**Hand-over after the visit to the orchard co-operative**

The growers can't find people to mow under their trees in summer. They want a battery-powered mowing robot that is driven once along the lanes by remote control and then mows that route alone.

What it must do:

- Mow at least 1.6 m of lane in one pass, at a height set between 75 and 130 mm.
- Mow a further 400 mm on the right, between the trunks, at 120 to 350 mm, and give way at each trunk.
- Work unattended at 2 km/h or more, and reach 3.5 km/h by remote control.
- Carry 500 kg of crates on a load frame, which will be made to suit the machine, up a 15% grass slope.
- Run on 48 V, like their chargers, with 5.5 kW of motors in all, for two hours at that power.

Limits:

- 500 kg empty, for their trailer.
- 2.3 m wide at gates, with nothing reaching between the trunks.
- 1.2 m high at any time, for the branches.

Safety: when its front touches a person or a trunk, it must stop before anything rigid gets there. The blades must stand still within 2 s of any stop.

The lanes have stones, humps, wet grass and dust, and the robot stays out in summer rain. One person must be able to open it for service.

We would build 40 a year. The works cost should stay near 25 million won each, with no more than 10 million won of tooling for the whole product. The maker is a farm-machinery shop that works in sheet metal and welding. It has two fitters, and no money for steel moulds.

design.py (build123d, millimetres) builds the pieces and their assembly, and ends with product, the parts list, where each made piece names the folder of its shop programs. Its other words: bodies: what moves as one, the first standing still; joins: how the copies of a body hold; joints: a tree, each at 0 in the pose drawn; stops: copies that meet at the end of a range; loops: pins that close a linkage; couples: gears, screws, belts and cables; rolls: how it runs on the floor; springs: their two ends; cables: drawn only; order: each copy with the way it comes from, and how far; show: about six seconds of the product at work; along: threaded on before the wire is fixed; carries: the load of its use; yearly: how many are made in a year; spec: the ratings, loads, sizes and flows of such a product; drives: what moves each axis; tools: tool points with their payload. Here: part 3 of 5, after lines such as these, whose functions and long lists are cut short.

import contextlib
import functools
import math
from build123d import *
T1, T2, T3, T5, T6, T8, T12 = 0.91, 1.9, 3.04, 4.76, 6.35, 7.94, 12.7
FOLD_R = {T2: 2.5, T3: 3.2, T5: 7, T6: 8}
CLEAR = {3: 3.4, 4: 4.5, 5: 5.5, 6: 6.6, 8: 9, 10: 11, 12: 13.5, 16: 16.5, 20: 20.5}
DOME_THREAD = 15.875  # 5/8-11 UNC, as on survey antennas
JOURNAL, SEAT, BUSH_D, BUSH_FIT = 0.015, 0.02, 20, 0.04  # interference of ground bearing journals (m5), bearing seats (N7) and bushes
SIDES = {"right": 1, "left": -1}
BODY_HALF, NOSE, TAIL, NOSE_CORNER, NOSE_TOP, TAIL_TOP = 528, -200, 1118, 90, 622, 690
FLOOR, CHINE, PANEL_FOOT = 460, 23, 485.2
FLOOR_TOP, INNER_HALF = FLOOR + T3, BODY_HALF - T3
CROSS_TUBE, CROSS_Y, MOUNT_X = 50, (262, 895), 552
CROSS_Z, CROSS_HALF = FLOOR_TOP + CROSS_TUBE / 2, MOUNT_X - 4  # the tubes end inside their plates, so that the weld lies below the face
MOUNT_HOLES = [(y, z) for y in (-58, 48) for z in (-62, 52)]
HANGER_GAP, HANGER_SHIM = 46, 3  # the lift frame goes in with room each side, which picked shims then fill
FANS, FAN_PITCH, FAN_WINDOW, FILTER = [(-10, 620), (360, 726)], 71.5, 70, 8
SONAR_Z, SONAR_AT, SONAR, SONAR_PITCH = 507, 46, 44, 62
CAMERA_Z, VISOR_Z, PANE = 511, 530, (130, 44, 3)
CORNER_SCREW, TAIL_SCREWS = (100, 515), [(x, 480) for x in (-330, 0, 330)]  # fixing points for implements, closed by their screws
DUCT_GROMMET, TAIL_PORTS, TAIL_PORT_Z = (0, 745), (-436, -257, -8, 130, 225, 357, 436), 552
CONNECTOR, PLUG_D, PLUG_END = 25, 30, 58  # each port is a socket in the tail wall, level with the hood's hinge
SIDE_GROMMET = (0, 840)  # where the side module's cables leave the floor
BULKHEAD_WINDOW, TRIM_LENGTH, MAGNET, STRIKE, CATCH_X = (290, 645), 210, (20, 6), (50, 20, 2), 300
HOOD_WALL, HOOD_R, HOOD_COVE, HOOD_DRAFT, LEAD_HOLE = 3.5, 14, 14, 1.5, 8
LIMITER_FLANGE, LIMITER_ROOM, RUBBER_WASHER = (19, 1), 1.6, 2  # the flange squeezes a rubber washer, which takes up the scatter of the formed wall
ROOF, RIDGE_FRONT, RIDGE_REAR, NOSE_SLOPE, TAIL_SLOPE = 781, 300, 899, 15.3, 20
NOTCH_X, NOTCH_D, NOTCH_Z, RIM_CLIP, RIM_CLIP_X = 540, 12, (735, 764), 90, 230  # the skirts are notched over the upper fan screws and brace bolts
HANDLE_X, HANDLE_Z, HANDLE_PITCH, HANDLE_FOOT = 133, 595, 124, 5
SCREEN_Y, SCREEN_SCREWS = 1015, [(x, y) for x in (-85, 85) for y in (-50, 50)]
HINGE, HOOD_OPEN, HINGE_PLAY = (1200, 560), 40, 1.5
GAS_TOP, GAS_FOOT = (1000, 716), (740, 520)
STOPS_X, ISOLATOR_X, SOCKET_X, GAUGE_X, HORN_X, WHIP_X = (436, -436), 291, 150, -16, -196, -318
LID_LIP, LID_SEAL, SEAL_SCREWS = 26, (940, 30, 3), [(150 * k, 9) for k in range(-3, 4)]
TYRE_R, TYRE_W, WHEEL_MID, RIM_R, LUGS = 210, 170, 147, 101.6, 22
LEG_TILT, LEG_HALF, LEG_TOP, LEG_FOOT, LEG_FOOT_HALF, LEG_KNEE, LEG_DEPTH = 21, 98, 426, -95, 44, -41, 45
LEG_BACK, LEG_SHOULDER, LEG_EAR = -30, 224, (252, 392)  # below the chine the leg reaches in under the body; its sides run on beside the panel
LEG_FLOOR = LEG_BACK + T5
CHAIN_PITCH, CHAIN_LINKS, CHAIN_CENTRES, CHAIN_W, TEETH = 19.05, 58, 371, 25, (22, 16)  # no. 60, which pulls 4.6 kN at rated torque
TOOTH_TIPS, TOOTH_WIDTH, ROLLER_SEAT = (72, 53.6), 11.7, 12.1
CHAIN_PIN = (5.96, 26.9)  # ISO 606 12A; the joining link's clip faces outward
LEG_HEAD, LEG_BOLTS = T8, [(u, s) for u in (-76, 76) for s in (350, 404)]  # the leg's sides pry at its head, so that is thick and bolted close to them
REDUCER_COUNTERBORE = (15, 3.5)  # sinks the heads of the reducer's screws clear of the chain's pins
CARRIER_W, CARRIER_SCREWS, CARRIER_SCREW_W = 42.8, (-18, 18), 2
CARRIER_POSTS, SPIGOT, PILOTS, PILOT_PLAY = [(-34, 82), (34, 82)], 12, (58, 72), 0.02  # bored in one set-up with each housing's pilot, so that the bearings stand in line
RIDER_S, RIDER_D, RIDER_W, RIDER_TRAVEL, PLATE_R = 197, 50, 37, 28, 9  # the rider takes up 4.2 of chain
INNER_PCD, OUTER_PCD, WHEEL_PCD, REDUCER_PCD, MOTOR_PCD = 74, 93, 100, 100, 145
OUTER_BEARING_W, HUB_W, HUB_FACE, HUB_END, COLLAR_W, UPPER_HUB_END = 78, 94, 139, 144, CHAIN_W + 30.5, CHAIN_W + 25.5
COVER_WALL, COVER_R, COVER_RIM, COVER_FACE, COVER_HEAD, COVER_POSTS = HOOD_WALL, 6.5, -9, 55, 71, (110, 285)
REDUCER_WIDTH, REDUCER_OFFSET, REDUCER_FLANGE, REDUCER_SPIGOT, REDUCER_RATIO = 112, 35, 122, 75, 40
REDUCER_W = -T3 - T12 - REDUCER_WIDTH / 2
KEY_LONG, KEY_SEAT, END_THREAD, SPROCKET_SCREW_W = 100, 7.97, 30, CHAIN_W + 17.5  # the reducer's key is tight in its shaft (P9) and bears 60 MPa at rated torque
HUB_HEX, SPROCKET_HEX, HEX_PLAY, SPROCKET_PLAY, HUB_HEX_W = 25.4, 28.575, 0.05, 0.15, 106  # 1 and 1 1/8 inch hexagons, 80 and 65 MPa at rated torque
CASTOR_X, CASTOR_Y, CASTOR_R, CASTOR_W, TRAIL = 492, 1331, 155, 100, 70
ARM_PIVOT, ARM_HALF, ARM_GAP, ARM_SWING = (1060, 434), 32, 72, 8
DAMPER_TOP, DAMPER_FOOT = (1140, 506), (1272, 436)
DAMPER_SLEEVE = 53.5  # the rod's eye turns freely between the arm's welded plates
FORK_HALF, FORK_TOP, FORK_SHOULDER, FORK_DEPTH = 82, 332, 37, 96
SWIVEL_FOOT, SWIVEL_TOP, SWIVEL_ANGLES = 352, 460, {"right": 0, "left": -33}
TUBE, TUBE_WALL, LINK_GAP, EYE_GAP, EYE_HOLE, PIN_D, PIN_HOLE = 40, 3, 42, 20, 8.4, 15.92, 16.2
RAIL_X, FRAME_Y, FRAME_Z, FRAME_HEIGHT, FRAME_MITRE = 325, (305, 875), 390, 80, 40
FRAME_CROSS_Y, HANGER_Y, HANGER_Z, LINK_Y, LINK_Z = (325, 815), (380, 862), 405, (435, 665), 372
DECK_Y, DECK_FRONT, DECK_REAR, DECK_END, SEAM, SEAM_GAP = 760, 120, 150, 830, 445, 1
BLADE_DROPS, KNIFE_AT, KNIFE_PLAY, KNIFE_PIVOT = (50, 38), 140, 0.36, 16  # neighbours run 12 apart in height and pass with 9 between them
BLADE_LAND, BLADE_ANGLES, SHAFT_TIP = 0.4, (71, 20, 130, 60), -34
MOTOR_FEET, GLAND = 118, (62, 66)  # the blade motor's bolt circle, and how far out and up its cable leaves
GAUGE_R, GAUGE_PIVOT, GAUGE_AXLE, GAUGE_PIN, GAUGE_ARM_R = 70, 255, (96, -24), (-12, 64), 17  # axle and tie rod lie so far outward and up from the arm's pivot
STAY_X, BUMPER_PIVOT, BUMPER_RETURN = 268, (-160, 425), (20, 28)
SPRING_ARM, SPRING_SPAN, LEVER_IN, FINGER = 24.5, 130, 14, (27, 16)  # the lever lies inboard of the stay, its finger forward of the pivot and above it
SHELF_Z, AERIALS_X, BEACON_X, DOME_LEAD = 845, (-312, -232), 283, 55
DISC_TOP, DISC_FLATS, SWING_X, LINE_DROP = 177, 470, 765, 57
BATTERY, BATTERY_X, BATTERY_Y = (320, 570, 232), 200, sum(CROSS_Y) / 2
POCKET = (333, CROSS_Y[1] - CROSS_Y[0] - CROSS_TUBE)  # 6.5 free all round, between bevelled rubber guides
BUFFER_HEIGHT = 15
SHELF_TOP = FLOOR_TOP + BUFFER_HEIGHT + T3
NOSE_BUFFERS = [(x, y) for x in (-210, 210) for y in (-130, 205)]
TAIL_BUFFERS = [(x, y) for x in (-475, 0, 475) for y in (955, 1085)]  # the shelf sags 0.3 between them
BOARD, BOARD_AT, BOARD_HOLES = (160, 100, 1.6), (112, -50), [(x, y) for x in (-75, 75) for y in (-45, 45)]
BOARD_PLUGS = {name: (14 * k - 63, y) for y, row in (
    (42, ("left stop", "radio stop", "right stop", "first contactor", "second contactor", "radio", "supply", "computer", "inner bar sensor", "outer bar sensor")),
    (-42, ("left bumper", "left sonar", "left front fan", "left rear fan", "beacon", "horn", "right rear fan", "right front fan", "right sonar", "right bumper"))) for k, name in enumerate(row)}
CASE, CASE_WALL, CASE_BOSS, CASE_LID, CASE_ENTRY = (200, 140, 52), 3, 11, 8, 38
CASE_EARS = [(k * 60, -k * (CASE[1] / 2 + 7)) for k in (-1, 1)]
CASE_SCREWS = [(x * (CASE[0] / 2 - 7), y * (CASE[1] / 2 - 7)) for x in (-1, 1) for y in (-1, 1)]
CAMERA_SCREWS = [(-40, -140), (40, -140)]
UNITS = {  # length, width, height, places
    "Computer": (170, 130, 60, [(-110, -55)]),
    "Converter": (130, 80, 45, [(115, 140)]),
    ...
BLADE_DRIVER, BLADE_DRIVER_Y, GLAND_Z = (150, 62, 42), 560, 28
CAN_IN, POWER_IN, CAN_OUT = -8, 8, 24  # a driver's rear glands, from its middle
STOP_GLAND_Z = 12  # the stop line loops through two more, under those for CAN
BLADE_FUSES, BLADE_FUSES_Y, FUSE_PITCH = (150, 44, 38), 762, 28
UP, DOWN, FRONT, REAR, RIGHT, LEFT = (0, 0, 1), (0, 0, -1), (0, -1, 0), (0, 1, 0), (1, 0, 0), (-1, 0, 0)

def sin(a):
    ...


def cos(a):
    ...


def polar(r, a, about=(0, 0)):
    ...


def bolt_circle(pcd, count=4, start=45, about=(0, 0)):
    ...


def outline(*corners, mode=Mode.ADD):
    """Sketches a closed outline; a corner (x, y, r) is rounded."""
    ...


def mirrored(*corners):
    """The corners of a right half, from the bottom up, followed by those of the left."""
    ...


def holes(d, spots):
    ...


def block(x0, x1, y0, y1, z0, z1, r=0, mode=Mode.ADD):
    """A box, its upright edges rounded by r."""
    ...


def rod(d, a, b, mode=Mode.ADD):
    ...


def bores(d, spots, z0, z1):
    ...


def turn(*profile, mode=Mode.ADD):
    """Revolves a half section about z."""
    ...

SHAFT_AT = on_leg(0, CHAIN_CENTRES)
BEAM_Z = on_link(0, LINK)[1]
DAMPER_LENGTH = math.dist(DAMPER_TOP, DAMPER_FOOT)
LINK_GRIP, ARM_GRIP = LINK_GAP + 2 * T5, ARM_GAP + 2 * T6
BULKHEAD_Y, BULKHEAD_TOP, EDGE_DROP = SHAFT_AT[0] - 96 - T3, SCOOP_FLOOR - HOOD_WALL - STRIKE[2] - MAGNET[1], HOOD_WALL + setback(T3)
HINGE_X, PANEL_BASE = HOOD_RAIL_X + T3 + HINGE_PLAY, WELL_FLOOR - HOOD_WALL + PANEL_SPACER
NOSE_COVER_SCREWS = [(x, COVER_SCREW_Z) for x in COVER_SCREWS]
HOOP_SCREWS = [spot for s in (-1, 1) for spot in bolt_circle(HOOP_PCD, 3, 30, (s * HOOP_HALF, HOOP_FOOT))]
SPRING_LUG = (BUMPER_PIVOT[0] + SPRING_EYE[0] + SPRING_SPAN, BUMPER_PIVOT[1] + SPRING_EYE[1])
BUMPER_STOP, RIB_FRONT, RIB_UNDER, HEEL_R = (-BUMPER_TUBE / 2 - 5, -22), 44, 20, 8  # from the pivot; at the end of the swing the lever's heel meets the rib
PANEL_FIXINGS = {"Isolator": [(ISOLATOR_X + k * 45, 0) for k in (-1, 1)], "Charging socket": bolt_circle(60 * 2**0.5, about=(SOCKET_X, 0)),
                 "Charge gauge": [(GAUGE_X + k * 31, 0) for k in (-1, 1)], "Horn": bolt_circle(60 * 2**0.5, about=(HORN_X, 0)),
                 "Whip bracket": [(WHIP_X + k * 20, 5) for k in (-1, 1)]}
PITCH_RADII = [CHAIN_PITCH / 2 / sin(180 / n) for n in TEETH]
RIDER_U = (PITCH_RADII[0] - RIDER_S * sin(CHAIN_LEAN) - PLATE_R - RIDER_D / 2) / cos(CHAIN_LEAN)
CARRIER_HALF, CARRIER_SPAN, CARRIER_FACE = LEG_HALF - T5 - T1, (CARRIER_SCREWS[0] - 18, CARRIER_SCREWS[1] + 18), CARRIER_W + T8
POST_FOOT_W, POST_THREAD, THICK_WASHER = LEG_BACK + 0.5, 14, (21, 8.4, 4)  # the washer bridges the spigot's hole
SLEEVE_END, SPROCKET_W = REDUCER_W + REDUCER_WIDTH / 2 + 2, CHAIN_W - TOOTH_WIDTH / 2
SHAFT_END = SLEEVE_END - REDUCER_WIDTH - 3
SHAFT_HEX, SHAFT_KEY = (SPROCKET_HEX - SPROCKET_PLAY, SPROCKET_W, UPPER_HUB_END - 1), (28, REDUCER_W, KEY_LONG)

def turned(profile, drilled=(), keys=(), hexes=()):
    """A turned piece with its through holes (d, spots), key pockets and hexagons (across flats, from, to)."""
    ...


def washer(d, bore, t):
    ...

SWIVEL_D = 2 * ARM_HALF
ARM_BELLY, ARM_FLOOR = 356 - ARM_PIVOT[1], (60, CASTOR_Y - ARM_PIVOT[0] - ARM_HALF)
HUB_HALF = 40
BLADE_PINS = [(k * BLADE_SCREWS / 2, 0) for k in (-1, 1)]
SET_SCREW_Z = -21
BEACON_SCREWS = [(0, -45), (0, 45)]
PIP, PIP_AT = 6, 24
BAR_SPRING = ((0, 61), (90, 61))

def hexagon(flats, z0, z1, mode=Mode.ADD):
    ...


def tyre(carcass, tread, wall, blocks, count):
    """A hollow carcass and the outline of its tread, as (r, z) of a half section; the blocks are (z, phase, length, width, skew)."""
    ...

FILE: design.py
def make_drive_rim():
    disc = HUB_FACE - WHEEL_MID
    outer = [(RIM_R + 16, 78), (RIM_R + 16, 72), (RIM_R, 72), (RIM_R, 42), (RIM_R - 14, 32), (RIM_R - 14, 8)]
    inner = [(RIM_R + 13, 78), (RIM_R + 12, 74.5), (RIM_R - 2.5, 74.5), (RIM_R - 2.5, 43), (RIM_R - 16.5, 33), (RIM_R - 16.5, 8)]
    with BuildPart() as p:
        with BuildSketch(Plane.XZ):
            outline(*outer, *[(r, -z) for r, z in outer[::-1]], *[(r, -z) for r, z in inner[:-1]], (RIM_R - 16.5, disc), (29.2, disc), (29.2, disc + 4),
                    (RIM_R - 24, disc + 4), *inner[::-1])
        revolve(axis=Axis.Z)
        bores(CLEAR[12], bolt_circle(WHEEL_PCD), disc, disc + 4)
        rod(9, (0, RIM_R - 10, 37), (0, RIM_R - 26, 62))
    return p.part


def make_castor_tyre():
    half = CASTOR_W / 2
    carcass = [(76.2, 35), (88, 35), (116, half + 2, 25), (CASTOR_R - 11, half - 7, 18), (CASTOR_R - 5, 9)]
    tread = [(110, half), (CASTOR_R - 16, half), (CASTOR_R - 5, half - 16), (CASTOR_R, 12)]
    return tyre(carcass, tread, 6, [(0, 0, 15, 15, 45), (20, 0.5, 15, 15, 45), (-20, 0.5, 15, 15, 45), (39, 0, 15, 19, 0), (-39, 0, 15, 19, 0)], 28)


def make_castor_rim():
    half = [(47 - SEAT, HUB_HALF), (56, HUB_HALF), (56, 3), (140, 3), (148, 10), (148, 37.5), (175, 39), (175, 35), (152.4, 35)]
    return turned([(40, HUB_HALF - 14), (47 - SEAT, HUB_HALF - 14), *half, *[(d, -z) for d, z in half[::-1]], (47 - SEAT, 14 - HUB_HALF), (40, 14 - HUB_HALF)])


def make_gauge_tyre():
    with BuildPart() as p:
        with BuildSketch(Plane.XZ):
            outline((52, -17), (GAUGE_R, -17, 11), (GAUGE_R, 17, 11), (52, 17))
        revolve(axis=Axis.Z)
    return p.part


def make_gauge_centre():
    with BuildPart() as p:
        turn((18.2, -20.5), (32, -20.5), (32, -2.5), (96, -2.5), (96, -17), (104, -17), (104, 17), (96, 17), (96, 2.5), (32, 2.5), (32, 20.5), (18.2, 20.5))
        with PolarLocations(32, 6):
            Box(35, 3.5, 28)
    return p.part

def make_sprocket(teeth, tip, end):
    pitch_r = PITCH_RADII[TEETH.index(teeth)]
    with BuildPart() as p:
        with BuildSketch(Plane.XY.offset(SPROCKET_W)):
            Circle(tip)
            holes(ROLLER_SEAT, bolt_circle(2 * pitch_r, teeth, 180 / teeth))
        extrude(amount=TOOTH_WIDTH)
        rod(55, (0, 0, SPROCKET_W), (0, 0, end))
        hexagon(SPROCKET_HEX, SPROCKET_W, end, Mode.SUBTRACT)
        rod(6, (0, 0, SPROCKET_SCREW_W), (0, 28, SPROCKET_SCREW_W), Mode.SUBTRACT)
    return p.part


def loop(low, high):
    """Outline of a band round a circle at the axle and one at the drive shaft."""
    lean = math.degrees(math.asin((low - high) / CHAIN_CENTRES))
    a, b, c, d = polar(low, lean), polar(high, lean, (0, CHAIN_CENTRES)), polar(high, 180 - lean, (0, CHAIN_CENTRES)), polar(low, 180 - lean)
    return Wire([Edge.make_line(a, b), Edge.make_three_point_arc(b, (0, CHAIN_CENTRES + high), c), Edge.make_line(c, d), Edge.make_three_point_arc(d, (0, -low), a)])


def make_chain():  # side plates and pin ends on a plain back, without rollers
    low, high = PITCH_RADII
    path, inside = loop(low, high), TOOTH_WIDTH / 2 + 0.4
    joints = [path.position_at(k / CHAIN_LINKS) for k in range(CHAIN_LINKS)]
    with BuildPart() as p:
        with BuildSketch() as plates:
            add(Face(loop(low + 7.2, high + 7.2), [loop(low - 7.2, high - 7.2)]))
            with Locations(*joints):
                Circle(PLATE_R)
        with BuildSketch() as pins:
            with Locations(*joints):
                Circle(CHAIN_PIN[0] / 2)
        for s in (-1, 1):
            for sketch, amount in ((plates.sketch, 4.8), (pins.sketch, CHAIN_PIN[1] / 2 - inside)):
                extrude(Pos(Z=CHAIN_W + s * inside) * sketch, amount=amount, dir=(0, 0, s))
        extrude(Pos(Z=CHAIN_W - inside) * Face(loop(low + 7, high + 7), [loop(*(r + 0.05 for r in TOOTH_TIPS))]), amount=2 * inside, dir=UP)
    return p.part


def make_reducer_case():
    half = REDUCER_WIDTH / 2
    with BuildPart() as p:
        block(-80, 100, -86, 108, 4 - half, half - 4, 22)
        rod(140, (0, 0, -half), (0, 0, half))
        rod(REDUCER_SPIGOT, (0, 0, -half - 3), (0, 0, half + 3))
        rod(96, (90, REDUCER_OFFSET, 0), (REDUCER_FLANGE, REDUCER_OFFSET, 0))
        block(REDUCER_FLANGE - 12, REDUCER_FLANGE, REDUCER_OFFSET - 65, REDUCER_OFFSET + 65, -65, 65)
        bores(140, [(0, 0)], -30, 30)
        bores(45.2, [(0, 0)], -70, 70)
        rod(36.2, (30, REDUCER_OFFSET, 0), (REDUCER_FLANGE, REDUCER_OFFSET, 0), Mode.SUBTRACT)
        rod(52.2, (REDUCER_FLANGE - 32.1, REDUCER_OFFSET, 0), (REDUCER_FLANGE - 19.9, REDUCER_OFFSET, 0), Mode.SUBTRACT)
        rod(110.1, (REDUCER_FLANGE - 4, REDUCER_OFFSET, 0), (REDUCER_FLANGE, REDUCER_OFFSET, 0), Mode.SUBTRACT)
        for s in (-1, 1):
            bores(8, bolt_circle(REDUCER_PCD), *sorted((s * half, s * (half - 16))))
        for y, z in bolt_circle(MOTOR_PCD, about=(REDUCER_OFFSET, 0)):
            rod(8, (REDUCER_FLANGE - 12, y, z), (REDUCER_FLANGE, y, z), Mode.SUBTRACT)
    return p.part


def make_reducer_output():
    half = REDUCER_WIDTH / 2 + 2
    with BuildPart() as p:
        turn((28, -half, 0.5), (45, -half), (45, 14), (132, 14), (132, 26), (45, 26), (45, half), (28, half, 0.5))
        block(0, 17.3, -4, 4, -half, half, mode=Mode.SUBTRACT)
    return p.part


def make_reducer_input():
    """z = 0 is the motor's flange."""
    with BuildPart() as p:
        turn((0, -92), (26, -92), (26, -55), (36, -55), (36, -32), (52, -32), (52, -20), (36, -20), (36, -5), (19, -5), (19, -44), (0, -44))
        block(0, 12.3, -3, 3, -44, -5, mode=Mode.SUBTRACT)
    return p.part


def make_drive_motor():
    with BuildPart() as p:
        block(-65, 65, -65, 65, 0, 12, 10)
        turn((0, -3), (110, -3), (110, 12), (116, 12), (116, 190, 3), (108, 190), (108, 240, 4), (60, 240), (60, 262, 3), (0, 262))
        for angle in (-20, -7, 7, 20):
            with Locations((0, 0, 100)), PolarLocations(60, 4, angle):
                Box(8, 4, 150)
        block(-32, 32, 50, 88, 110, 180)
        bores(25.2, [(0, 0)], -3, 200)
        bores(CLEAR[8], bolt_circle(MOTOR_PCD), 0, 12)
    return p.part


def make_drive_rotor():
    with BuildPart() as p:
        turn((0, -40), (19, -40, 0.5), (19, -3), (25, -3), (25, 199.8), (0, 199.8))
        block(0, 12, -3, 3, -37, -7)
    return p.part


def make_blade_motor():
    with BuildPart() as p:
        turn((0, -3), (42, -3), (42, 0), (102, 0), (102, 20, 2), (92, 20), (92, 56), (100, 56), (100, 80, 4), (84, 81), (84, 114, 3), (0, 114))  # its spring brake sits on top
        with Locations((0, 0, 4)), PolarLocations(MOTOR_FEET / 2, 4, 45):
            Cylinder(11, 8)
            with Locations((-8, 0, 0)):
                Box(16, 22, 8)
        for x, y in bolt_circle(98, 4, 20):
            rod(5, (x, y, 10), (x, y, 70))
            rod(13, (x * 0.96, y * 0.96, 56), (x * 0.96, y * 0.96, 75))
        rod(16, (0, 40, GLAND[1]), (0, *GLAND))
        bores(17.2, [(0, 0)], -3, 100)
        bores(CLEAR[8], bolt_circle(MOTOR_FEET), 0, 9)
    return p.part


ROTOR_THREAD = (SHAFT_TIP, SHAFT_TIP + 24)


def make_blade_rotor():
    with BuildPart() as p:
        turn((10, SHAFT_TIP), (14.98, SHAFT_TIP, 0.5), (14.98, -10), (17, -10), (17, 99.8), (0, 99.8), (0, ROTOR_THREAD[1]), (10, ROTOR_THREAD[1]))
        block(-8, 8, 6.8, 8, SET_SCREW_Z - 6, SET_SCREW_Z + 6, mode=Mode.SUBTRACT)
    return p.part


def make_knife_bolt():
    """z = 0 is where the shoulder seats."""
    shoulder = T3 + KNIFE_PLAY
    with BuildPart() as p:
        turn((0, -18), (10, -18), (10, 0), (KNIFE_PIVOT, 0), (KNIFE_PIVOT, shoulder), (28, shoulder), (28, shoulder + 3.5, 2), (0, shoulder + 3.5))
        hexagon(8, 2, shoulder + 3.5, Mode.SUBTRACT)
    return p.part


LINE_D, LINE_ROOT = 3.3, 45
LINE_Z = BLADE_DROPS[1] - LINE_DROP


def make_line_head():
    """z = 0 is the hub's face."""
    with BuildPart() as p:
        turn((20.3, 0), (124, 0, 3), (124, -26, 5), (84, -32), (72, -32), (72, -T5), (20.3, -T5))
        bores(CLEAR[8], BLADE_PINS, -T5, 0)
        for s in (-1, 1):
            rod(LINE_D, (s * LINE_ROOT, 0, LINE_Z), (s * 65, 0, LINE_Z), Mode.SUBTRACT)
    return p.part


def eye(r, length, half, bore=8.2):
    """An eye about z at the origin, with a shank along x."""
    rod(2 * r, (0, 0, -half), (0, 0, half))
    block(*sorted((0, length)), -r, r, -half, half)
    bores(bore, [(0, 0)], -half, half)


def make_actuator(closed):
    """The tail eye is at the origin, the rod leaves along x and the motor lies toward y."""
    with BuildPart() as p:
        eye(9.8, 22, 9.8)
        block(21, 55, -20, 60, -20, 20, 5)
        with BuildSketch(Plane.YZ.offset(55)):
            RectangleRounded(30, 30, 7)
        extrude(amount=closed - 77)
        rod(38, (55, 39, 0), (135, 39, 0))
        rod(18.2, (57, 0, 0), (closed, 0, 0), Mode.SUBTRACT)
    return p.part


def make_actuator_rod(closed):
    with BuildPart() as p:
        rod(18, (-10, 0, 0), (59 - closed, 0, 0))
        eye(9.8, -14, 9.8)
    return p.part


def damper_length(angle):
    reach = math.dist(ARM_PIVOT, DAMPER_FOOT)
    start = math.degrees(math.atan2(DAMPER_FOOT[1] - ARM_PIVOT[1], DAMPER_FOOT[0] - ARM_PIVOT[0]))
    return math.dist(DAMPER_TOP, polar(reach, start + angle, ARM_PIVOT))


DAMPER_STROKE = DAMPER_LENGTH - damper_length(ARM_SWING)
DAMPER_SEATS, DAMPER_COIL = (30, DAMPER_LENGTH - 22), (52, 11)  # 2.6 kN on it empty and 6.5 with the payload, which takes 7.6 of its stroke of 13.6


def make_damper():
    with BuildPart() as p:
        rod(26, (16, 0, 0), (90, 0, 0))
        eye(11, 17, 9.8)
        rod(DAMPER_COIL[0], (24, 0, 0), (DAMPER_SEATS[0], 0, 0))
        rod(20.2, (70 - DAMPER_STROKE, 0, 0), (80, 0, 0), Mode.SUBTRACT)
        rod(12.2, (80, 0, 0), (90, 0, 0), Mode.SUBTRACT)
    return p.part


def make_damper_rod():
    with BuildPart() as p:
        rod(20, (70 - DAMPER_LENGTH, 0, 0), (80 - DAMPER_LENGTH, 0, 0))
        rod(12, (80 - DAMPER_LENGTH, 0, 0), (-10, 0, 0))
        rod(DAMPER_COIL[0], (-22, 0, 0), (-16, 0, 0))
        rod(16, (0, 0, -DAMPER_SLEEVE / 2), (0, 0, DAMPER_SLEEVE / 2))
        eye(11, -17, 9.8)
        bores(8.2, [(0, 0)], -ARM_HALF, ARM_HALF)
    return p.part


def make_damper_spring():
    length, wire, r = DAMPER_SEATS[1] - DAMPER_SEATS[0], DAMPER_COIL[1], (DAMPER_COIL[0] - DAMPER_COIL[1]) / 2
    path = Helix(length / 6, length, r)
    with BuildPart() as p:
        with BuildSketch(Plane(path @ 0, z_dir=path % 0)):
            Circle(wire / 2 - 0.1)
        sweep(path=path, is_frenet=True)
        for z in (0, length - 3):
            add(Pos(Z=z) * washer(2 * r + wire, 2 * r - wire, 3))
        block(-30, 30, -30, 30, 0, length, mode=Mode.INTERSECT)
    return p.part


def make_liner():
    with BuildPart() as p:
        block(-25, 25, -25, 25, -3, 0, 6)
        block(-22, 22, -22, 22, 0, 35, 3)
        rod(PIP, (-22.8, 0, PIP_AT), (22.8, 0, PIP_AT))
        block(-20.15, 20.15, -20.15, 20.15, -3, 35, 5, Mode.SUBTRACT)
    return p.part


def make_battery():
    (w, length, h), post = BATTERY, 14
    with BuildPart() as p:
        block(-w / 2, w / 2, -length / 2, length / 2, 0, h, 10)
        for k in (-1, 1):
            block(-70, 70, k * 120 - 22, k * 120 + 22, h - 22, h, 8, Mode.SUBTRACT)
            block(-70, 70, k * 120 - 7, k * 120 + 7, h - 9, h - 1)
        for x, z in BATTERY_POSTS:
            rod(22, (x, length / 2, z), (x, length / 2 + post, z))
    return p.part


BATTERY_POSTS = [(-60, 190), (60, 190), (0, 205)]
SOCKETS = {  # on top of each unit
    "Computer": [(22 * k, y) for y in (-45, 45) for k in range(-3, 4)],
    "Converter": [(-25, 28), (-45, 28), (0, -28), (40, -28), (53, 0)],
    "Actuator driver": [(-36, 20), (-12, 20), (12, 20), (36, 20), (-20, -20), (10, -20), (32, -20), (-40, -20)],
    "Radio receiver": [(0, 12), (-12, -12), (12, -12)],
    "Safety relay": [(0, -9), (24, -9), (48, -9), (-24, -9), (-24, 9), (24, 9), (0, 9), (-48, -9), (-48, 9)],  # two channels in, supply, two coils, four stop lines
    "Traction driver": [(-70, -40), (-70, -10), (70, -40), (45, -40), (-70, 40), (-45, 40)],
    "Contactor": [(-13, 12), (13, 12), (13, -14), (-13, -14)],  # input, output, coil and mirror contact, second lug on the input
    "Charge fuse": [(x, y) for y in (-9, 9) for x in (12, -12)],
    "Control fuse": [(-12, 0), (12, 0)],
    "Fuse block": [(16 * k - 40, 0) for k in range(6)],
    "Fuse holder": [(-20, -8), (0, -8), (20, 8)],
    "Bus bar": [(16 * k - 40, 0) for k in range(6)],
}
SOCKET_HEIGHT = 8


def cased_unit(length, width, height, sockets, ribbed):
    with BuildPart() as p:
        block(-length / 2 - 14, length / 2 + 14, -width / 2, width / 2, 0, 4, 4)
        block(-length / 2, length / 2, -width / 2, width / 2, 4, height, 3)
        if ribbed:
            for k in range(-2, 3):
                block(k * length / 12 - 2, k * length / 12 + 2, -width / 5, width / 5, height - 6, height, mode=Mode.SUBTRACT)
        for x, y in sockets:
            block(x - 7, x + 7, y - 7, y + 7, height - 6, height + SOCKET_HEIGHT, 2)
        bores(CLEAR[5], [(k * (length / 2 + 7), k * (width / 2 - 10)) for k in (-1, 1)], 0, 4)
    return p.part


def make_unit(name):
    return cased_unit(*UNITS[name][:3], SOCKETS[name], UNITS[name][1] >= 70)


def make_blade_driver():
    with BuildPart() as p:
        add(cased_unit(*BLADE_DRIVER, [], True))
        for d, x, y, z in ((14, -1, 0, GLAND_Z), (14, 1, -POWER_IN, GLAND_Z), *[(9, 1, -y, z) for y in (CAN_IN, CAN_OUT) for z in (GLAND_Z, STOP_GLAND_Z)]):
            rod(d, (x * BLADE_DRIVER[0] / 2, y, z), (x * (BLADE_DRIVER[0] / 2 + 10), y, z))
    return p.part


FUSE_FEEDS = [(-10, -6), (10, -6)]


def make_blade_fuse_box():
    with BuildPart() as p:
        add(cased_unit(*BLADE_FUSES, FUSE_FEEDS, False))
        for k in range(-2, 3):
            rod(14, (k * FUSE_PITCH, -BLADE_FUSES[1] / 2, GLAND_Z), (k * FUSE_PITCH, -BLADE_FUSES[1] / 2 - 10, GLAND_Z))
    return p.part


def make_board_case():
    """Each lead passes through a membrane of its own in a long wall."""
    x, y, high = CASE[0] / 2, CASE[1] / 2, CASE[2]
    with BuildPart() as p:
        block(-x, x, -y, y, 0, high, 7)
        for a, b in CASE_EARS:
            block(a - 10, a + 10, b - 9, b + 9, 0, 4, 3)
        block(CASE_WALL - x, x - CASE_WALL, CASE_WALL - y, y - CASE_WALL, CASE_WALL, high, 4, Mode.SUBTRACT)
        for d, spots, top, size, depth in ((7, BOARD_HOLES, CASE_BOSS, 3, 7), (11, CASE_SCREWS, high, 4, 12)):
            for spot in spots:
                rod(d, (*spot, CASE_WALL), (*spot, top))
            bores(size, spots, top - depth, top)
        bores(CLEAR[5], CASE_EARS, 0, 4)
        for a, b in BOARD_PLUGS.values():
            rod(7, (a, b, CASE_ENTRY), (a, math.copysign(y, b), CASE_ENTRY), Mode.SUBTRACT)
    return p.part


def make_case_lid():
    with BuildPart() as p:
        block(-CASE[0] / 2, CASE[0] / 2, -CASE[1] / 2, CASE[1] / 2, 0, CASE_LID, 7)
        block(14 - CASE[0] / 2, CASE[0] / 2 - 14, 14 - CASE[1] / 2, CASE[1] / 2 - 14, 0, CASE_LID - CASE_WALL, 4, Mode.SUBTRACT)
        bores(CLEAR[4], CASE_SCREWS, 0, CASE_LID)
    return p.part


def make_pane():
    with BuildPart() as p:
        block(-PANE[0] / 2, PANE[0] / 2, -PANE[1] / 2, PANE[1] / 2, 0, PANE[2], 3)
    return p.part


def make_connector():
    """z = 0 is the outer face of the wall."""
    return turned([(0, -16), (CONNECTOR, -16), (CONNECTOR, 0), (36, 0), (36, 3), (22, 3), (22, 16), (0, 16)])


def make_connector_plug():
    return turned([(22, 3), (PLUG_D, 3, 1), (PLUG_D, PLUG_END - 10), (24, PLUG_END), (0, PLUG_END), (0, 16), (22, 16)])


def make_lid_seal():
    with BuildPart() as p:
        block(-LID_SEAL[0] / 2, LID_SEAL[0] / 2, 0, LID_SEAL[1], -LID_SEAL[2], 0)
        bores(CLEAR[4], SEAL_SCREWS, -LID_SEAL[2], 0)
    return p.part


def make_rim_clip():
    """Sits on the hood's rim, whose outer face is y = 0."""
    with BuildPart() as p:
        block(-RIM_CLIP / 2, RIM_CLIP / 2, -HOOD_WALL - 0.8, 0.8, -1, 6)
        block(-RIM_CLIP / 2, RIM_CLIP / 2, -HOOD_WALL, 0, -0.2, 6, mode=Mode.SUBTRACT)
    return p.part


def make_camera():
    with BuildPart() as p:
        rise = CAMERA_Z - SHELF_TOP
        block(-52, 52, -192, -168, rise - 12, rise + 12, 3)
        block(-30, 30, -176, -168, 0, rise)
        block(-50, 50, -176, -130, 0, 4)
        for x in (-32, 0, 32):
            rod(14, (x, -193, rise), (x, -190, rise), Mode.SUBTRACT)
        bores(CLEAR[5], CAMERA_SCREWS, 0, 4)
    return p.part


def make_buffer():
    return turned([(0, -8), (6, -8), (6, 0), (20, 0), (20, BUFFER_HEIGHT), (6, BUFFER_HEIGHT), (6, BUFFER_HEIGHT - 6), (0, BUFFER_HEIGHT - 6)])


def make_battery_pad():
    """Hangs under a brace, which squeezes it from 8 to 5."""
    with BuildPart() as p:
        block(-BATTERY_X - 150, BATTERY_X + 150, -18, 18, -8, 0)
    return p.part


def make_battery_guide():
    """Its back is y = 0; the battery squeezes it from 8 to 6.5."""
    with BuildPart() as p:
        with BuildSketch(Plane.YZ):
            outline((0, 0), (8, 0), (8, 12), (1, 24), (0, 24))
        extrude(amount=50, both=True)
    return p.part


FAN_SCREWS = bolt_circle(FAN_PITCH * 2**0.5)


def make_fan():
    with BuildPart() as p:
        block(-40, 40, -40, 40, 0, 25, 4)
        bores(76, [(0, 0)], 0, 25)
        bores(4, FAN_SCREWS, 0, 25)
        rod(34, (0, 0, 2), (0, 0, 25))
        with Locations((0, 0, 11)), PolarLocations(26, 7):
            Box(21, 20, 1.5, rotation=(35, 0, 0))
        with Locations((0, 0, 23.5)), PolarLocations(27, 4):
            Box(25, 4, 3)
    return p.part


def make_fan_filter():
    with BuildPart() as p:
        block(-40, 40, -40, 40, 0, FILTER, 4)
        for z in (0, FILTER - 2):
            block(-FAN_WINDOW / 2, FAN_WINDOW / 2, -FAN_WINDOW / 2, FAN_WINDOW / 2, z, z + 2, 12, Mode.SUBTRACT)
        bores(CLEAR[4], FAN_SCREWS, 0, FILTER)
    return p.part


def make_fan_guard():
    with BuildPart() as p:
        with BuildSketch():
            for r in (37, 30, 23, 16):
                Circle(r + 0.8)
                Circle(r - 0.8, mode=Mode.SUBTRACT)
            Circle(9.8)
            with PolarLocations(28.5, 4, 45):
                Rectangle(39, 1.6)
            with Locations(*FAN_SCREWS):
                Circle(3.9)
            holes(CLEAR[4], FAN_SCREWS)
        extrude(amount=1.6)
    return p.part


def make_sonar():
    with BuildPart() as p:
        block(-23, 23, -37, 37, -T3 - 8, -T3, 5)
        block(-SONAR / 2, SONAR / 2, -SONAR / 2, SONAR / 2, -28, 3, 4)
        bores(13, [(-10, 0), (10, 0)], 1.5, 3)
        bores(4, [(0, k * SONAR_PITCH / 2) for k in (-1, 1)], -T3 - 8, -T3)
    return p.part


def make_bumper_sensor():
    with BuildPart() as p:
        rod(12, (0, 0, -21), (0, 0, 26))
        hexagon(17, 0, 4)
    return p.part


def make_bar_sensor():
    with BuildPart() as p:
        block(-15, 15, -11, 11, 0, 16, 2)
        bores(CLEAR[4], [(-8, 0), (8, 0)], 0, 16)
    return p.part


def make_spring_post(stud):
    with BuildPart() as p:
        turn((0, -stud), (5, -stud), (5, 0), (7, 0), (7, 17), (0, 17))
        hexagon(10, 17, 20)
    return p.part


BAR_SPRING_Z = 14


def tension_spring(d, wire, length, eye):
    """Along x between the middles of its eyes, which lie flat."""
    with BuildPart() as p:
        rod(d, (eye / 2 + wire + 2, 0, 0), (length - eye / 2 - wire - 2, 0, 0))
        rod(d - 2 * wire, (eye / 2 + 2 * wire + 2, 0, 0), (length - eye / 2 - 2 * wire - 2, 0, 0), Mode.SUBTRACT)
        for x, way in ((0, 1), (length, -1)):
            rod(eye + 2 * wire, (x, 0, -wire / 2), (x, 0, wire / 2))
            block(*sorted((x, x + way * (eye / 2 + wire + 2.5))), -wire / 2, wire / 2, -wire / 2, wire / 2)
            bores(eye, [(x, 0)], -wire, wire)
    return p.part


def make_bar_spring():
    return tension_spring(10, 1.2, math.dist(*BAR_SPRING), 7)


HOOK, HOOK_SLACK = 12.4, 2.2  # its eyes hang on shoulders of 8


def make_bumper_spring():  # pulls 230 N at rest, 1.9 times what the bumper's weight asks; the bar yields from 25 N
    return tension_spring(18, 2.8, SPRING_SPAN - 2 * HOOK_SLACK, HOOK)


def make_aerial():
    return turned([(0, -9), (8, -9), (8, 0), (27, 0), (27, 8, 2), (19, 18), (17, 134, 3), (0, 134)])


def make_whip():
    return turned([(0, -8), (6, -8), (6, 0), (14, 0), (13, 30), (7, 75), (5, 285), (0, 285)])


def make_dome():
    with BuildPart() as p:
        with BuildSketch(Plane.XZ):
            outline((DOME_THREAD / 2, 0), (22, 0), (32, 16), (74, 27), (74, 34, 4), (36, 51, 120), (0, 51), (0, 20), (DOME_THREAD / 2, 20))
        revolve(axis=Axis.Z)
        rod(12, (DOME_LEAD, 0, 10), (DOME_LEAD, 0, 28))
    return p.part


def make_beacon_base():
    with BuildPart() as p:
        turn((0, 0), (124, 0), (124, 12, 2), (0, 12))
        rod(56, (0, 0, 12), (0, 0, 98))
        bores(5, BEACON_SCREWS, 0, 9)
    return p.part


def make_beacon_lens():
    ribs = [corner for z in range(30, 100, 12) for corner in ((116 - z / 16, z), (111 - z / 16, z + 6))]
    return turned([(116, 12), (122, 12), (115, 116, 5), (0, 118), (0, 114), (108, 112), *ribs[::-1]])


def make_handle():
    half = HANDLE_PITCH / 2
    with BuildPart() as p:
        with BuildSketch(Plane.XZ):
            outline(*mirrored((half - 30, 18, 40), (half - 9, 2), (half - 9, 0), (half + 11, 0), (half + 11, HANDLE_FOOT, 2), (half - 8, HANDLE_FOOT, 6), (half - 29, 21, 43)))
        extrude(amount=9, both=True)
        bores(5, [(-half, 0), (half, 0)], 0, HANDLE_FOOT)
    return p.part


def make_screen():
    with BuildPart() as p:
        block(-112, 112, -76, 76, 0, 12, 8)
        block(-92, 92, -56, 56, 10.5, 12, 2, Mode.SUBTRACT)
        bores(5, SCREEN_SCREWS, 0, 8)
        bores(12, [(0, 0)], 0, 9)
    return p.part


def make_puck():
    with BuildPart() as p:
        block(-32, 32, -26, 26, 0, 18, 12)
        fillet(p.edges().group_by(Axis.Z)[-1], 6)
    return p.part


def make_stop_button():
    return turned([(0, -24), (22, -24), (22, 1), (30, 1), (30, 14), (40, 16), (40, 26, 4), (0, 28)])


def make_stop_contacts():
    with BuildPart() as p:
        block(-15, 15, -20, 20, -48, -T2, 3)
        bores(22, [(0, 0)], -26, -T2)
    return p.part


def panel_holes(name, x):
    """A unit's fixing holes as seen from behind the machine."""
    return [(x - a, b) for a, b in PANEL_FIXINGS[name]]


def make_isolator():
    with BuildPart() as p:
        with BuildSketch():
            outline((-66, 0, 10), (0, -38, 30), (66, 0, 10), (0, 38, 30))
            holes(CLEAR[4], panel_holes("Isolator", ISOLATOR_X))
        extrude(amount=5)
        turn((0, -45), (44, -45), (44, 5), (30, 8), (26, 26), (0, 26))
    return p.part


def make_isolator_key():
    with BuildPart() as p:
        rod(18, (0, 0, 26), (0, 0, 44))
        block(-6, 6, -42, 0, 32, 44, 3)
    return p.part


def make_charging_socket():
    with BuildPart() as p:
        block(-38, 38, -38, 38, 0, 5, 6)
        turn((0, -35), (44, -35), (44, 5), (62, 5), (62, 30), (76, 30), (76, 46, 3), (0, 46))
        block(-10, 10, 28, 44, 22, 42)
        bores(CLEAR[4], panel_holes("Charging socket", SOCKET_X), 0, 5)
    return p.part


def make_socket_cap():
    return turned([(0, 46), (56, 46), (56, 52, 2), (0, 52)])


def make_charge_gauge():
    with BuildPart() as p:
        block(-36, 36, -15, 15, 0, 3, 2)
        block(-22.5, 22.5, -11.5, 11.5, -25, 0, 2)
        block(-20, 20, -9, 9, 2, 3, mode=Mode.SUBTRACT)
        bores(CLEAR[4], panel_holes("Charge gauge", GAUGE_X), 0, 3)
    return p.part


def make_horn():
    with BuildPart() as p:
        block(-38, 38, -38, 38, 0, 5, 4)
        block(-24, 24, -35, 35, 5, 12, 2)
        rod(44, (0, 0, -30), (0, 0, 0))
        for k in range(-4, 5):
            block(-20, 20, 7 * k - 2, 7 * k + 2, 8, 12, mode=Mode.SUBTRACT)
        bores(CLEAR[4], panel_holes("Horn", HORN_X), 0, 5)
    return p.part


# ---------------------------------------------------------------- where everything goes, in the order of assembly
# Screws without a lock nut get medium thread-locker

PLACES, BODIES, JOINS, STEPS, RIDING = {}, {"chassis": []}, [], [[]], ["chassis"]
JOINTS, LOOPS, COUPLES, STOPS, SPRINGS, DRIVES, WHEELS = [], [], [], [], [], [], []
SHOULDERS, WASHER, SMALL_WASHER = {f"Shoulder screw 8x{length}": length for length in (8, 20, 30, 35, 65)}, (24, 13, 2.5), 1.6


def at(point, z=UP, x=None):
    return Location(Plane(point, z_dir=z, x_dir=x))


def across(x, y=0, z=0, x_dir=REAR):
    """A flat piece that stands lengthwise, its thickness toward +x."""
    return at((x, y, z), RIGHT, x_dir)


def on_side(s, x, t, y=0, z=0, x_dir=REAR):
    return across(x if s > 0 else -x - t, y, z, x_dir)


def pair(x, gap, y, z, x_dir=REAR, t=T5):
    return [across(x - gap / 2 - t, y, z, x_dir), across(x + gap / 2, y, z, x_dir)]


def flipped(where):
    return where * Rot(X=180)


def axis_of(where, sign=1):
    return [round(v * sign, 6) for v in where.z_axis.direction]


def copy_of(piece, where, body=None):
    PLACES.setdefault(piece, []).append(where)
    name = f"{piece}-{len(PLACES[piece])}"
    BODIES.setdefault(body or RIDING[-1], []).append(name)
    return name


def step(names, way, travel, **how):
    STEPS[-1].append({"put": names, **(how or {"from": list(way), "travel": travel})})
    return names


def fit(piece, where, way=None, travel=60, body=None, **how):
    """Puts one copy, or a list of copies, in one step. They come from way, or along their own axis."""
    many = where if isinstance(where, list) else [where]
    names = step([copy_of(piece, w, body) for w in many], way or axis_of(many[0]), travel, **how)
    return names if isinstance(where, list) else names[0]


def fit_unit(parts, way, travel=60, **how):
    """Puts the parts (piece, where, body) of one bought unit."""
    return step([copy_of(*part) for part in parts], way, travel, **how)


def screws(size, frame, spots=((0, 0),), z=0, under=False):
    """Screws whose heads bear at height z of the frame, on top or from under."""
    places = [frame * Pos(x, y, z) for x, y in spots]
    return fit(size, [flipped(w) for w in places] if under else places, travel=int(size.rpartition("x")[2]) + 5)


def cover_screws(frame, spots, z, washers=True):
    for piece in ["Rubber washer"] * washers + ["Limiter"]:
        fit(piece, [frame * Pos(x, y, z) for x, y in spots], travel=10)
    screws("Button screw M6x16", frame, spots, z + LIMITER_ROOM + LIMITER_FLANGE[1])


def clinch(d, sheet, frame, spots, z, under=False):
    """Self-clinching nuts whose bodies bear at height z of the frame, on top or from under."""
    places = [frame * Pos(x, y, z) for x, y in spots]
    join("press", fit(f"Clinch nut M{d}", [flipped(w) for w in places] if under else places, travel=6), sheet)


def through(piece, nut, x, grip, y, z, s, *way_out, shim=None, **how):
    """A bolt, pin or shoulder screw along x from side s, and its lock nut, which may have to come round corners."""
    place, start = at((x - s * grip / 2, y, z), (-s, 0, 0), REAR), at((x + s * grip / 2, y, z), (s, 0, 0), REAR)
    if piece in SHOULDERS:
        spare = max(0, SHOULDERS[piece] - grip) / 2
        place, start = place * Pos(Z=spare), start * Pos(Z=spare - SHOULDERS[piece])
    name = fit(piece, start, travel=grip + 25, **how)
    shim = ("Washer M12", WASHER[2]) if piece.endswith("pin") else shim
    for part, where in [(shim[0], place), (nut, place * Pos(Z=shim[1]))] if shim else [(nut, place)]:
        fit(part, where, **{"path": [[-s * (12 if piece in SHOULDERS else 26), 0, 0], *way_out]} if way_out else {"travel": 25})
    return name


def eye_pin(x, y, z, s, *way_out, gap=EYE_GAP, **how):
    """The shoulder is longer than the fork is wide, so that the nut can't clamp the lugs."""
    grip = gap + 2 * T5
    return through(next(name for name, length in SHOULDERS.items() if length > grip), "Lock nut M6", x, grip, y, z, s, *way_out, **how)


def bearing(name, where, inner, outer, way, travel=40):
    return fit_unit([(f"{name} inner", where, inner), (f"{name} outer", where, outer)], way, travel)


def join(kind, a, *others):
    for one in a if isinstance(a, list) else [a]:
        JOINS.extend([one, other, kind] for other in others)


@contextlib.contextmanager
def riding(body):
    RIDING.append(body)
    yield
    RIDING.pop()


@contextlib.contextmanager
def bench(name, way=None, travel=100, **how):
    """What is built aside and then put as one."""
    STEPS.append([])
    yield
    steps = STEPS.pop()
    STEPS[-1].append({"group": name, "steps": steps})
    step([f"@{name}"], way, travel, **how)


def joint(name, on, moves, point, axis, kind="hinge", **more):
    JOINTS.append({"name": name, "type": kind, "on": on, "moves": moves, "at": list(point), "axis": list(axis), **more})


def strut(name, base, end, tail, head, pin, span, parts, swing=20):
    """A case hinged on base, a rod that slides in it, and the rod's pin in end. Gives the places and bodies of case and rod."""
    way = (Vector(head) - Vector(tail)).normalized()
    joint(f"{name} tail", base, f"{name} case", tail, pin, range=[-swing, swing])
    joint(name, f"{name} case", f"{name} rod", head, way, "slide", range=span)
    LOOPS.append({"between": [f"{name} rod", end], "at": list(head), "axis": list(pin)})
    return [(parts[0], at(tail, pin, way), f"{name} case"), (parts[1], at(head, pin, way), f"{name} rod")]


CONNECTORS = [at((x, TAIL, TAIL_PORT_Z), REAR) for x in TAIL_PORTS]
CATCHES = [Pos(s * CATCH_X, BULKHEAD_Y - FOLD_R[T3] - MAGNET[0] / 2 - 1, BULKHEAD_TOP) for s in SIDES.values()]

def build_tub():
    floor = fit("Floor", Pos(Z=FLOOR))
    clinch(6, floor, Pos(), NOSE_BUFFERS + TAIL_BUFFERS, FLOOR, under=True)
    tubes = fit("Cross tube", [at((-CROSS_HALF, y, CROSS_Z), RIGHT, REAR) for y in CROSS_Y], UP)
    join("weld", tubes, floor)
    tail = fit("Tail wall", at((0, TAIL - T3, 0), REAR, LEFT), UP)
    with bench("nose wall", UP):
        inside = at((0, NOSE, 0), REAR, LEFT)
        nose = fit("Nose wall", inside)
        clinch(6, nose, inside, NOSE_COVER_SCREWS + HOOP_SCREWS, T3)
    bulkhead = fit("Bulkhead", at((0, BULKHEAD_Y, 0), REAR, LEFT), UP)
    join("weld", floor, tail, nose, bulkhead)
    for side, s in SIDES.items():
        panel = fit(f"{side.title()} panel", across(s * INNER_HALF), UP, 320)
        join("weld", panel, floor, tail, nose, bulkhead, *tubes, fit("Gas spring post", at((s * INNER_HALF, *GAS_FOOT), (-s, 0, 0))))
        join("weld", fit("Doubler", on_side(s, INNER_HALF - T12, T12, *SHAFT_AT), (-s, 0, 0)), panel, bulkhead)
        join("weld", fit("Tail doubler", at((0, TAIL - T3 - T12 * (s < 0), 0), (0, -s, 0), (s, 0, 0)), FRONT), tail, panel, floor)
        join("weld", fit("Front mounting plate", on_side(s, MOUNT_X - T6, T6, CROSS_Y[0], CROSS_Z), (s, 0, 0)), tubes[0])
        mount = on_side(s, MOUNT_X - T6, T6, CROSS_Y[1], CROSS_Z)
        if s > 0:
            with bench("mounting plate", RIGHT):
                plate = fit("Rear mounting plate", mount)
                join("weld", fit("Weld nut M10", [flipped(mount * Pos(*spot)) for spot in MOUNT_HOLES], travel=10), plate)
        else:
            plate = fit("Rear mounting plate", mount, LEFT)
        join("weld", plate, tubes[1])
        join("weld", fit("Hood gusset", on_side(s, HINGE_X, T6, *HINGE), REAR), tail)
        join("weld", fit("Outer arm lug", on_side(s, BODY_HALF, T6, *ARM_PIVOT), (s, 0, 0)), panel)
        join("weld", fit("Inner arm lug", on_side(s, BODY_HALF - ARM_GAP - T6, T6, *ARM_PIVOT), DOWN), floor)
        join("weld", fit("Damper lug", pair(s * CASTOR_X, EYE_GAP, *DAMPER_TOP, UP), REAR), tail)
        join("weld", fit("Frame hanger", [w for y in HANGER_Y for w in pair(s * RAIL_X, HANGER_GAP, y, HANGER_Z)], DOWN), floor)
        join("weld", fit("Spring lug", on_side(s, STAY_X - LEVER_IN, T8, *SPRING_LUG), DOWN), floor)
        lugs = fit("Bumper lug", pair(s * STAY_X, LINK_GAP, *BUMPER_PIVOT), DOWN)
        join("weld", lugs, floor, fit("Stop bar", across(s * STAY_X - LINK_GRIP / 2 - 3, BUMPER_PIVOT[0] + BUMPER_STOP[0], BUMPER_PIVOT[1] + BUMPER_STOP[1]), (s, 0, 0), 70))
        join("weld", fit("Battery stop", pair(s * BATTERY_X, POCKET[0], BATTERY_Y, FLOOR_TOP), UP), floor)
    fit("Connector", CONNECTORS, travel=25)
    fit("Connector nut", [flipped(where) * Pos(Z=T3) for where in CONNECTORS], travel=20)
    back = at((0, TAIL, 0), REAR, LEFT)
    screws("Cap screw M6x12", back, TAIL_SCREWS)
    fit("Lock nut M6", [flipped(back * Pos(*spot, -T3)) for spot in TAIL_SCREWS], travel=15)
    join("glue", fit("Pane", inside * Pos(0, CAMERA_Z, T3), travel=20), nose)
    join("snap", fit("Grommet", Pos(*SIDE_GROMMET, FLOOR), travel=20), floor)
    join("snap", fit("Floor grommet", Pos(*DUCT_GROMMET, FLOOR), travel=20), floor)
    for outside in [at((s * BODY_HALF, y, z), (s, 0, 0), REAR) for s in SIDES.values() for y, z in FANS]:
        for piece, z in (("Fan filter", T3), ("Fan", T3 + FILTER)):
            fit(piece, flipped(outside) * Pos(Z=z), path=[axis_of(outside, -40), [0, -30, 0], [0, 0, 200]])
        fit("Fan guard", outside, travel=20)
        screws("Button screw M4x25", outside, FAN_SCREWS, 1.6)
    for side, s in SIDES.items():
        for ridge, slope, way, count in ((RIDGE_FRONT, NOSE_SLOPE, -1, 2), (RIDGE_REAR, TAIL_SLOPE, 1, 1)):
            edge = at((s * (BODY_HALF - T3 / 2), ridge, ROOF - EDGE_DROP), (0, way * sin(slope), cos(slope)), (0, way * cos(slope), -sin(slope)))
            join("clamp", fit("Edge trim", [edge * Pos(X=0.5 + k * (TRIM_LENGTH + 0.5)) for k in range(count)], travel=15), f"{side.title()} panel-1")
    fit("Hood magnet", CATCHES, travel=15)
    fit("Lock nut M4", [flipped(where) * Pos(Z=T3) for where in CATCHES], travel=15)


def build_drive(side, s):
    wheel, shaft, rotor, out, back = f"{side} wheel", f"{side} drive shaft", f"{side} rotor", (s, 0, 0), (-s, 0, 0)
    leg = at((s * BODY_HALF, 0, TYRE_R), out, (0, s * cos(LEG_TILT), -s * sin(LEG_TILT)))
    top, inside = leg * Pos(Y=CHAIN_CENTRES), leg * Pos(Z=LEG_BACK)
    gear_x = s * (BODY_HALF + REDUCER_W)
    motor = at((gear_x, SHAFT_AT[0] + REDUCER_FLANGE, SHAFT_AT[1] + REDUCER_OFFSET), REAR, LEFT)
    lock = lambda frame: fit("Set screw M6x8", frame * at((0, SHAFT_HEX[0] / 2 + 8, SPROCKET_SCREW_W), REAR), travel=30)
    with bench(f"{side} gear motor", path=[[-s * 35, 0, 0], [0, 0, 320]]):
        _, output, pinion = fit_unit([("Reducer case", across(gear_x, *SHAFT_AT)), ("Reducer output", top * Pos(Z=REDUCER_W), shaft), ("Reducer input", motor, rotor)], UP)
        drive = fit_unit([("Drive motor", motor), ("Drive rotor", motor, rotor)], REAR)
        screws("Cap screw M8x25", motor, bolt_circle(MOTOR_PCD), 12)
    with bench(f"{side} leg", out):
        plate, head = fit("Leg plate", inside), fit("Leg head", leg)
        join("weld", fit("Leg side", [leg * w for w in pair(0, 2 * (LEG_HALF - T5), 0, 0)], out), plate, head)
        join("weld", plate, head, fit("Leg foot", leg * at((0, LEG_FOOT, LEG_DEPTH), REAR, RIGHT), out), fit("Long cover post", leg * Pos(0, COVER_POSTS[0], LEG_FLOOR)))
        join("weld", head, fit("Cover post", leg * Pos(0, COVER_POSTS[1], LEG_HEAD)))
        housing = fit("Inner housing", inside)
        screws("Button screw M6x16", inside, bolt_circle(INNER_PCD), under=True)
        rider = leg * Pos(RIDER_U, RIDER_S)
        fit("Chain rider", rider)
        screws("Button screw M10x80", rider, z=RIDER_W)
        fit("Lock nut M10", flipped(rider * Pos(Z=LEG_BACK)), travel=20)
    screws("Cap screw M12x25", leg, LEG_BOLTS, LEG_HEAD)
    screws("Button screw M8x35", top, bolt_circle(REDUCER_PCD, 4, 45 + s * LEG_TILT), LEG_HEAD - REDUCER_COUNTERBORE[1])  # their sunk heads lie under the chain
    with riding(shaft):
        with bench(f"{side} shaft", out, 170):
            spindle = fit("Drive shaft", top)
            join("press", fit("Long key", top * at((SHAFT_KEY[0] / 2 - 4, 0, SHAFT_KEY[1]), RIGHT, UP), travel=15), spindle)
        fit("End washer", flipped(top * Pos(Z=SHAFT_END - 1)), travel=20)
        screws("Bolt M12x30", top, z=SHAFT_END - 1 - T5, under=True)
        small = fit("Drive sprocket", top)
        lock(top)
        fit("End washer", top * Pos(Z=UPPER_HUB_END), travel=20)
        screws("Bolt M12x30", top, z=UPPER_HUB_END + T5)
    with riding(wheel), bench(f"{side} axle", out, 130):
        axle = fit("Axle", leg)
        large = fit("Wheel sprocket", leg, back, 110)
        lock(leg)
        inner = bearing("6205", leg * Pos(Z=LEG_FLOOR), wheel, "chassis", back)
        outer = bearing("6206", leg * Pos(Z=OUTER_BEARING_W), wheel, "chassis", out, 80)
        join("press", axle, inner[0], outer[0])
    join("press", inner[1], housing)
    chain = fit("Chain", leg, in_place="wound")
    with bench(f"{side} carrier", out, 150):
        bridge = fit("Carrier", leg * Pos(Z=CARRIER_W))
        join("weld", fit("Carrier cheek", [leg * w for w in pair(0, 2 * (CARRIER_HALF - T12), 0, 0, t=T12)], back), bridge)
        join("press", fit("Carrier post", [leg * Pos(*spot) for spot in CARRIER_POSTS], back), bridge)
        housing = fit("Outer housing", leg)
        screws("Button screw M8x16", leg, bolt_circle(OUTER_PCD), CARRIER_W, under=True)
        join("press", housing, outer[1], fit("Hub seal", leg * Pos(Z=HUB_W + 2)))
    fit("Thick washer", [flipped(inside * Pos(*spot)) for spot in CARRIER_POSTS], travel=10)
    screws("Button screw M8x16", inside, CARRIER_POSTS, -THICK_WASHER[2], under=True)
    fit("Carrier shim", [leg * w for w in pair(0, 2 * CARRIER_HALF, 0, 0, t=T1)], out, 70)
    for k in (-1, 1):
        fit("Button screw M10x16", [leg * at((k * LEG_HALF, y, CARRIER_SCREW_W), (k, 0, 0)) for y in CARRIER_SCREWS], travel=20)
    fit("Leg cover", leg, travel=150)
    cover_screws(leg, [(0, y) for y in COVER_POSTS], COVER_FACE)
    with riding(wheel):
        fit("Wheel hub", leg)
        fit("End washer", leg * Pos(Z=HUB_END), travel=20)
        screws("Bolt M12x30", leg, z=HUB_END + T5)
        centre = Pos(s * (BODY_HALF + WHEEL_MID), 0, TYRE_R) * at((0, 0, 0), out, DOWN)
        _, rubber = fit_unit([("Drive rim", leg * Pos(Z=WHEEL_MID)), ("Drive tyre", centre)], out, 120)
        screws("Bolt M12x20", leg, bolt_circle(WHEEL_PCD), HUB_FACE + 4)
    joint(wheel, "chassis", wheel, centre.position, RIGHT)
    joint(shaft, "chassis", shaft, (gear_x, *SHAFT_AT), RIGHT)
    joint(rotor, "chassis", rotor, motor.position, REAR)
    COUPLES.append({"follows": shaft, "drive": wheel, "between": [small, large], "belt": chain})
    COUPLES.append({"follows": rotor, "drive": shaft, "ratio": s * REDUCER_RATIO, "between": [pinion, output], "unit": True})
    DRIVES.append({"joint": wheel, "by": drive, "rated": 310, "peak": 620, "speed": 327, "brake": True})  # 6.4 N m x 55 x 0.88
    WHEELS.append([wheel, rubber])


def build_castor(side, s):
    arm, fork, wheel, x, out = f"{side} castor arm", f"{side} fork", f"{side} castor wheel", s * CASTOR_X, (s, 0, 0)
    swivel = Pos(x, CASTOR_Y) * Rot(Z=SWIVEL_ANGLES[side])
    hub = swivel * at((0, TRAIL, CASTOR_R), out, DOWN)
    joint(arm, "chassis", arm, (x, *ARM_PIVOT), RIGHT, range=[0, ARM_SWING])
    joint(f"{side} swivel", arm, fork, (x, CASTOR_Y, SWIVEL_TOP), UP)
    joint(wheel, fork, wheel, hub.position, axis_of(hub, s))
    name = f"{side} damper"
    parts = strut(name, "chassis", arm, (x, *DAMPER_TOP), (x, *DAMPER_FOOT), RIGHT, [-DAMPER_STROKE, 0], ("Damper", "Damper rod"))
    seats = [parts[0][1] * at((d, 0, 0), RIGHT) for d in DAMPER_SEATS]
    body, piston, spring = fit_unit([*parts, ("Damper spring", seats[0], f"{name} case")], REAR, 200)
    SPRINGS.append({"copy": spring, "from": [f"{name} case", list(seats[0].position)], "to": [f"{name} rod", list(seats[1].position)]})
    STOPS.extend({"joint": j, "at": value, "between": [body, piston]} for j, value in ((name, 0), (name, -DAMPER_STROKE), (arm, 0), (arm, ARM_SWING)))
    eye_pin(x, *DAMPER_TOP, s)
    with riding(arm), bench(f"{side} castor", path=[[0, 0, -150]]):
        sleeve = fit("Arm sleeve", across(x - (ARM_GAP - 1) / 2, *ARM_PIVOT))
        plates = [fit("Arm plate", where, way) for where, way in zip(pair(x, SWIVEL_D - 2 * T5, *ARM_PIVOT), (LEFT, RIGHT))]
        housing = fit("Swivel housing", swivel, REAR)
        join("weld", plates, sleeve, housing, fit("Arm floor", Pos(x, ARM_PIVOT[0] + ARM_FLOOR[0], ARM_PIVOT[1] + ARM_BELLY), DOWN))
        for k in (-1, 1):
            join("press", fit("Short bush", at((x + k * ((ARM_GAP - 1) / 2 - 20), *ARM_PIVOT), (k, 0, 0)), travel=30), sleeve)
        low = bearing("32005", flipped(swivel * Pos(Z=SWIVEL_FOOT + 22)), fork, arm, DOWN)
        join("press", housing, low[1], fit("Swivel seal", swivel * Pos(Z=SWIVEL_FOOT), DOWN))
        with riding(fork):
            with bench(f"{side} fork", DOWN, 140):
                yoke = fit("Fork", swivel * Pos(Z=FORK_TOP - T6))
                stem = fit("Stem", swivel)
                join("weld", stem, yoke)
            high = bearing("32005", swivel * Pos(Z=SWIVEL_TOP - 15), fork, arm, UP)
            join("press", housing, high[1])
            join("press", stem, low[0], high[0])
            fit("Swivel shim", swivel * Pos(Z=SWIVEL_TOP - 1))  # picked to set the taper bearings without play
            with bench(f"{side} swivel cap", UP):
                cap = fit("Swivel cap", swivel * Pos(Z=SWIVEL_TOP))
                join("glue", fit("Felt ring", swivel * Pos(Z=SWIVEL_TOP - 1), DOWN), cap)
            screws("Bolt M12x30", swivel, z=SWIVEL_TOP + 8)
            with bench(f"{side} castor wheel", DOWN, 200):
                rim, rubber, _ = fit_unit([("Castor rim", hub, wheel), ("Castor tyre", hub, wheel), ("Castor distance tube", hub * Pos(Z=14 - HUB_HALF))], UP)
                for end in (hub, flipped(hub)):
                    join("press", bearing("6204", end * Pos(Z=HUB_HALF - 14), fork, wheel, axis_of(end))[1], rim)
            fit("Axle spacer", [end * Pos(Z=HUB_HALF) for end in (hub, flipped(hub))], DOWN, 120)
            screws("Bolt M20x200", hub, z=FORK_HALF)
            fit("Lock nut M20", flipped(hub) * Pos(Z=FORK_HALF), travel=45)
    through("Arm pin", "Lock nut M12", x, ARM_GRIP, *ARM_PIVOT, s)
    with riding(arm):
        through("Shoulder screw 8x65", "Lock nut M6", x, SWIVEL_D, *DAMPER_FOOT, s)
    WHEELS.append([wheel, rubber])


def build_cutter(name, carrier, seat, angle, drop, cutter):
    """A motor on its plate, with its hub and the cutter under it."""
    spin, long = seat * Rot(Z=angle), drop == max(BLADE_DROPS)
    face = spin * Pos(Z=-drop)
    motor = fit_unit([("Blade motor", seat), ("Blade rotor", spin, name)], UP, 80)
    screws("Cap screw M8x20", seat, bolt_circle(MOTOR_FEET), 8)
    with riding(name):
        fit("Blade hub" if long else "Short blade hub", spin, DOWN)
        screws("Bolt M10x40" if long else "Bolt M10x30", face, z=-T5, under=True)
        fit("Set screw M6x8", spin * at((0, 14.8, SET_SCREW_Z), REAR), path=[[*(spin * Pos(Y=30)).position - spin.position], [0, 0, -80]])
        joint(name, carrier, name, seat.position, UP)
        cutter(name, face)
        screws("Bolt M8x16", face, BLADE_PINS, -T5, under=True)
    DRIVES.append({"joint": name, "by": motor, "rated": 0.8, "peak": 2.4, "speed": 21600, "brake": True})


def knives(rotor, face):
    with bench(f"{rotor} knives", DOWN):
        fit("Blade carrier", face * Pos(Z=-T5))
        for side, angle in (("a", 0), ("b", 180)):
            pivot, name = face * Rot(Z=angle) * Pos(KNIFE_AT, 0, -T5), f"knife {rotor[-1]}{side}"
            fit("Blade", pivot * Pos(Z=-T3 - KNIFE_PLAY), DOWN, 20, body=name)
            fit("Knife bolt", flipped(pivot), travel=30)
            fit("Lock nut M10", pivot * Pos(Z=T5), travel=20)
            joint(name, rotor, name, pivot.position, UP)


def nylon_line(_, face):  # the side cutter has no skirt, so it cuts with line
    fit_unit([("Line head", face), *[("Cutting line", face * at((s * LINE_ROOT, 0, LINE_Z), (s, 0, 0))) for s in (-1, 1)]], DOWN)


def on_arm(k, spot=(0, 0), angle=0):
    """Machine y and z of a point of the front (-1) or rear (1) gauge arms, their wheels raised by the angle."""
    y, z = polar(spot[1], angle + 90, polar(spot[0], angle))
    return DECK_Y + k * (GAUGE_PIVOT + y), BEAM_Z - GAUGE_PIN[1] + z
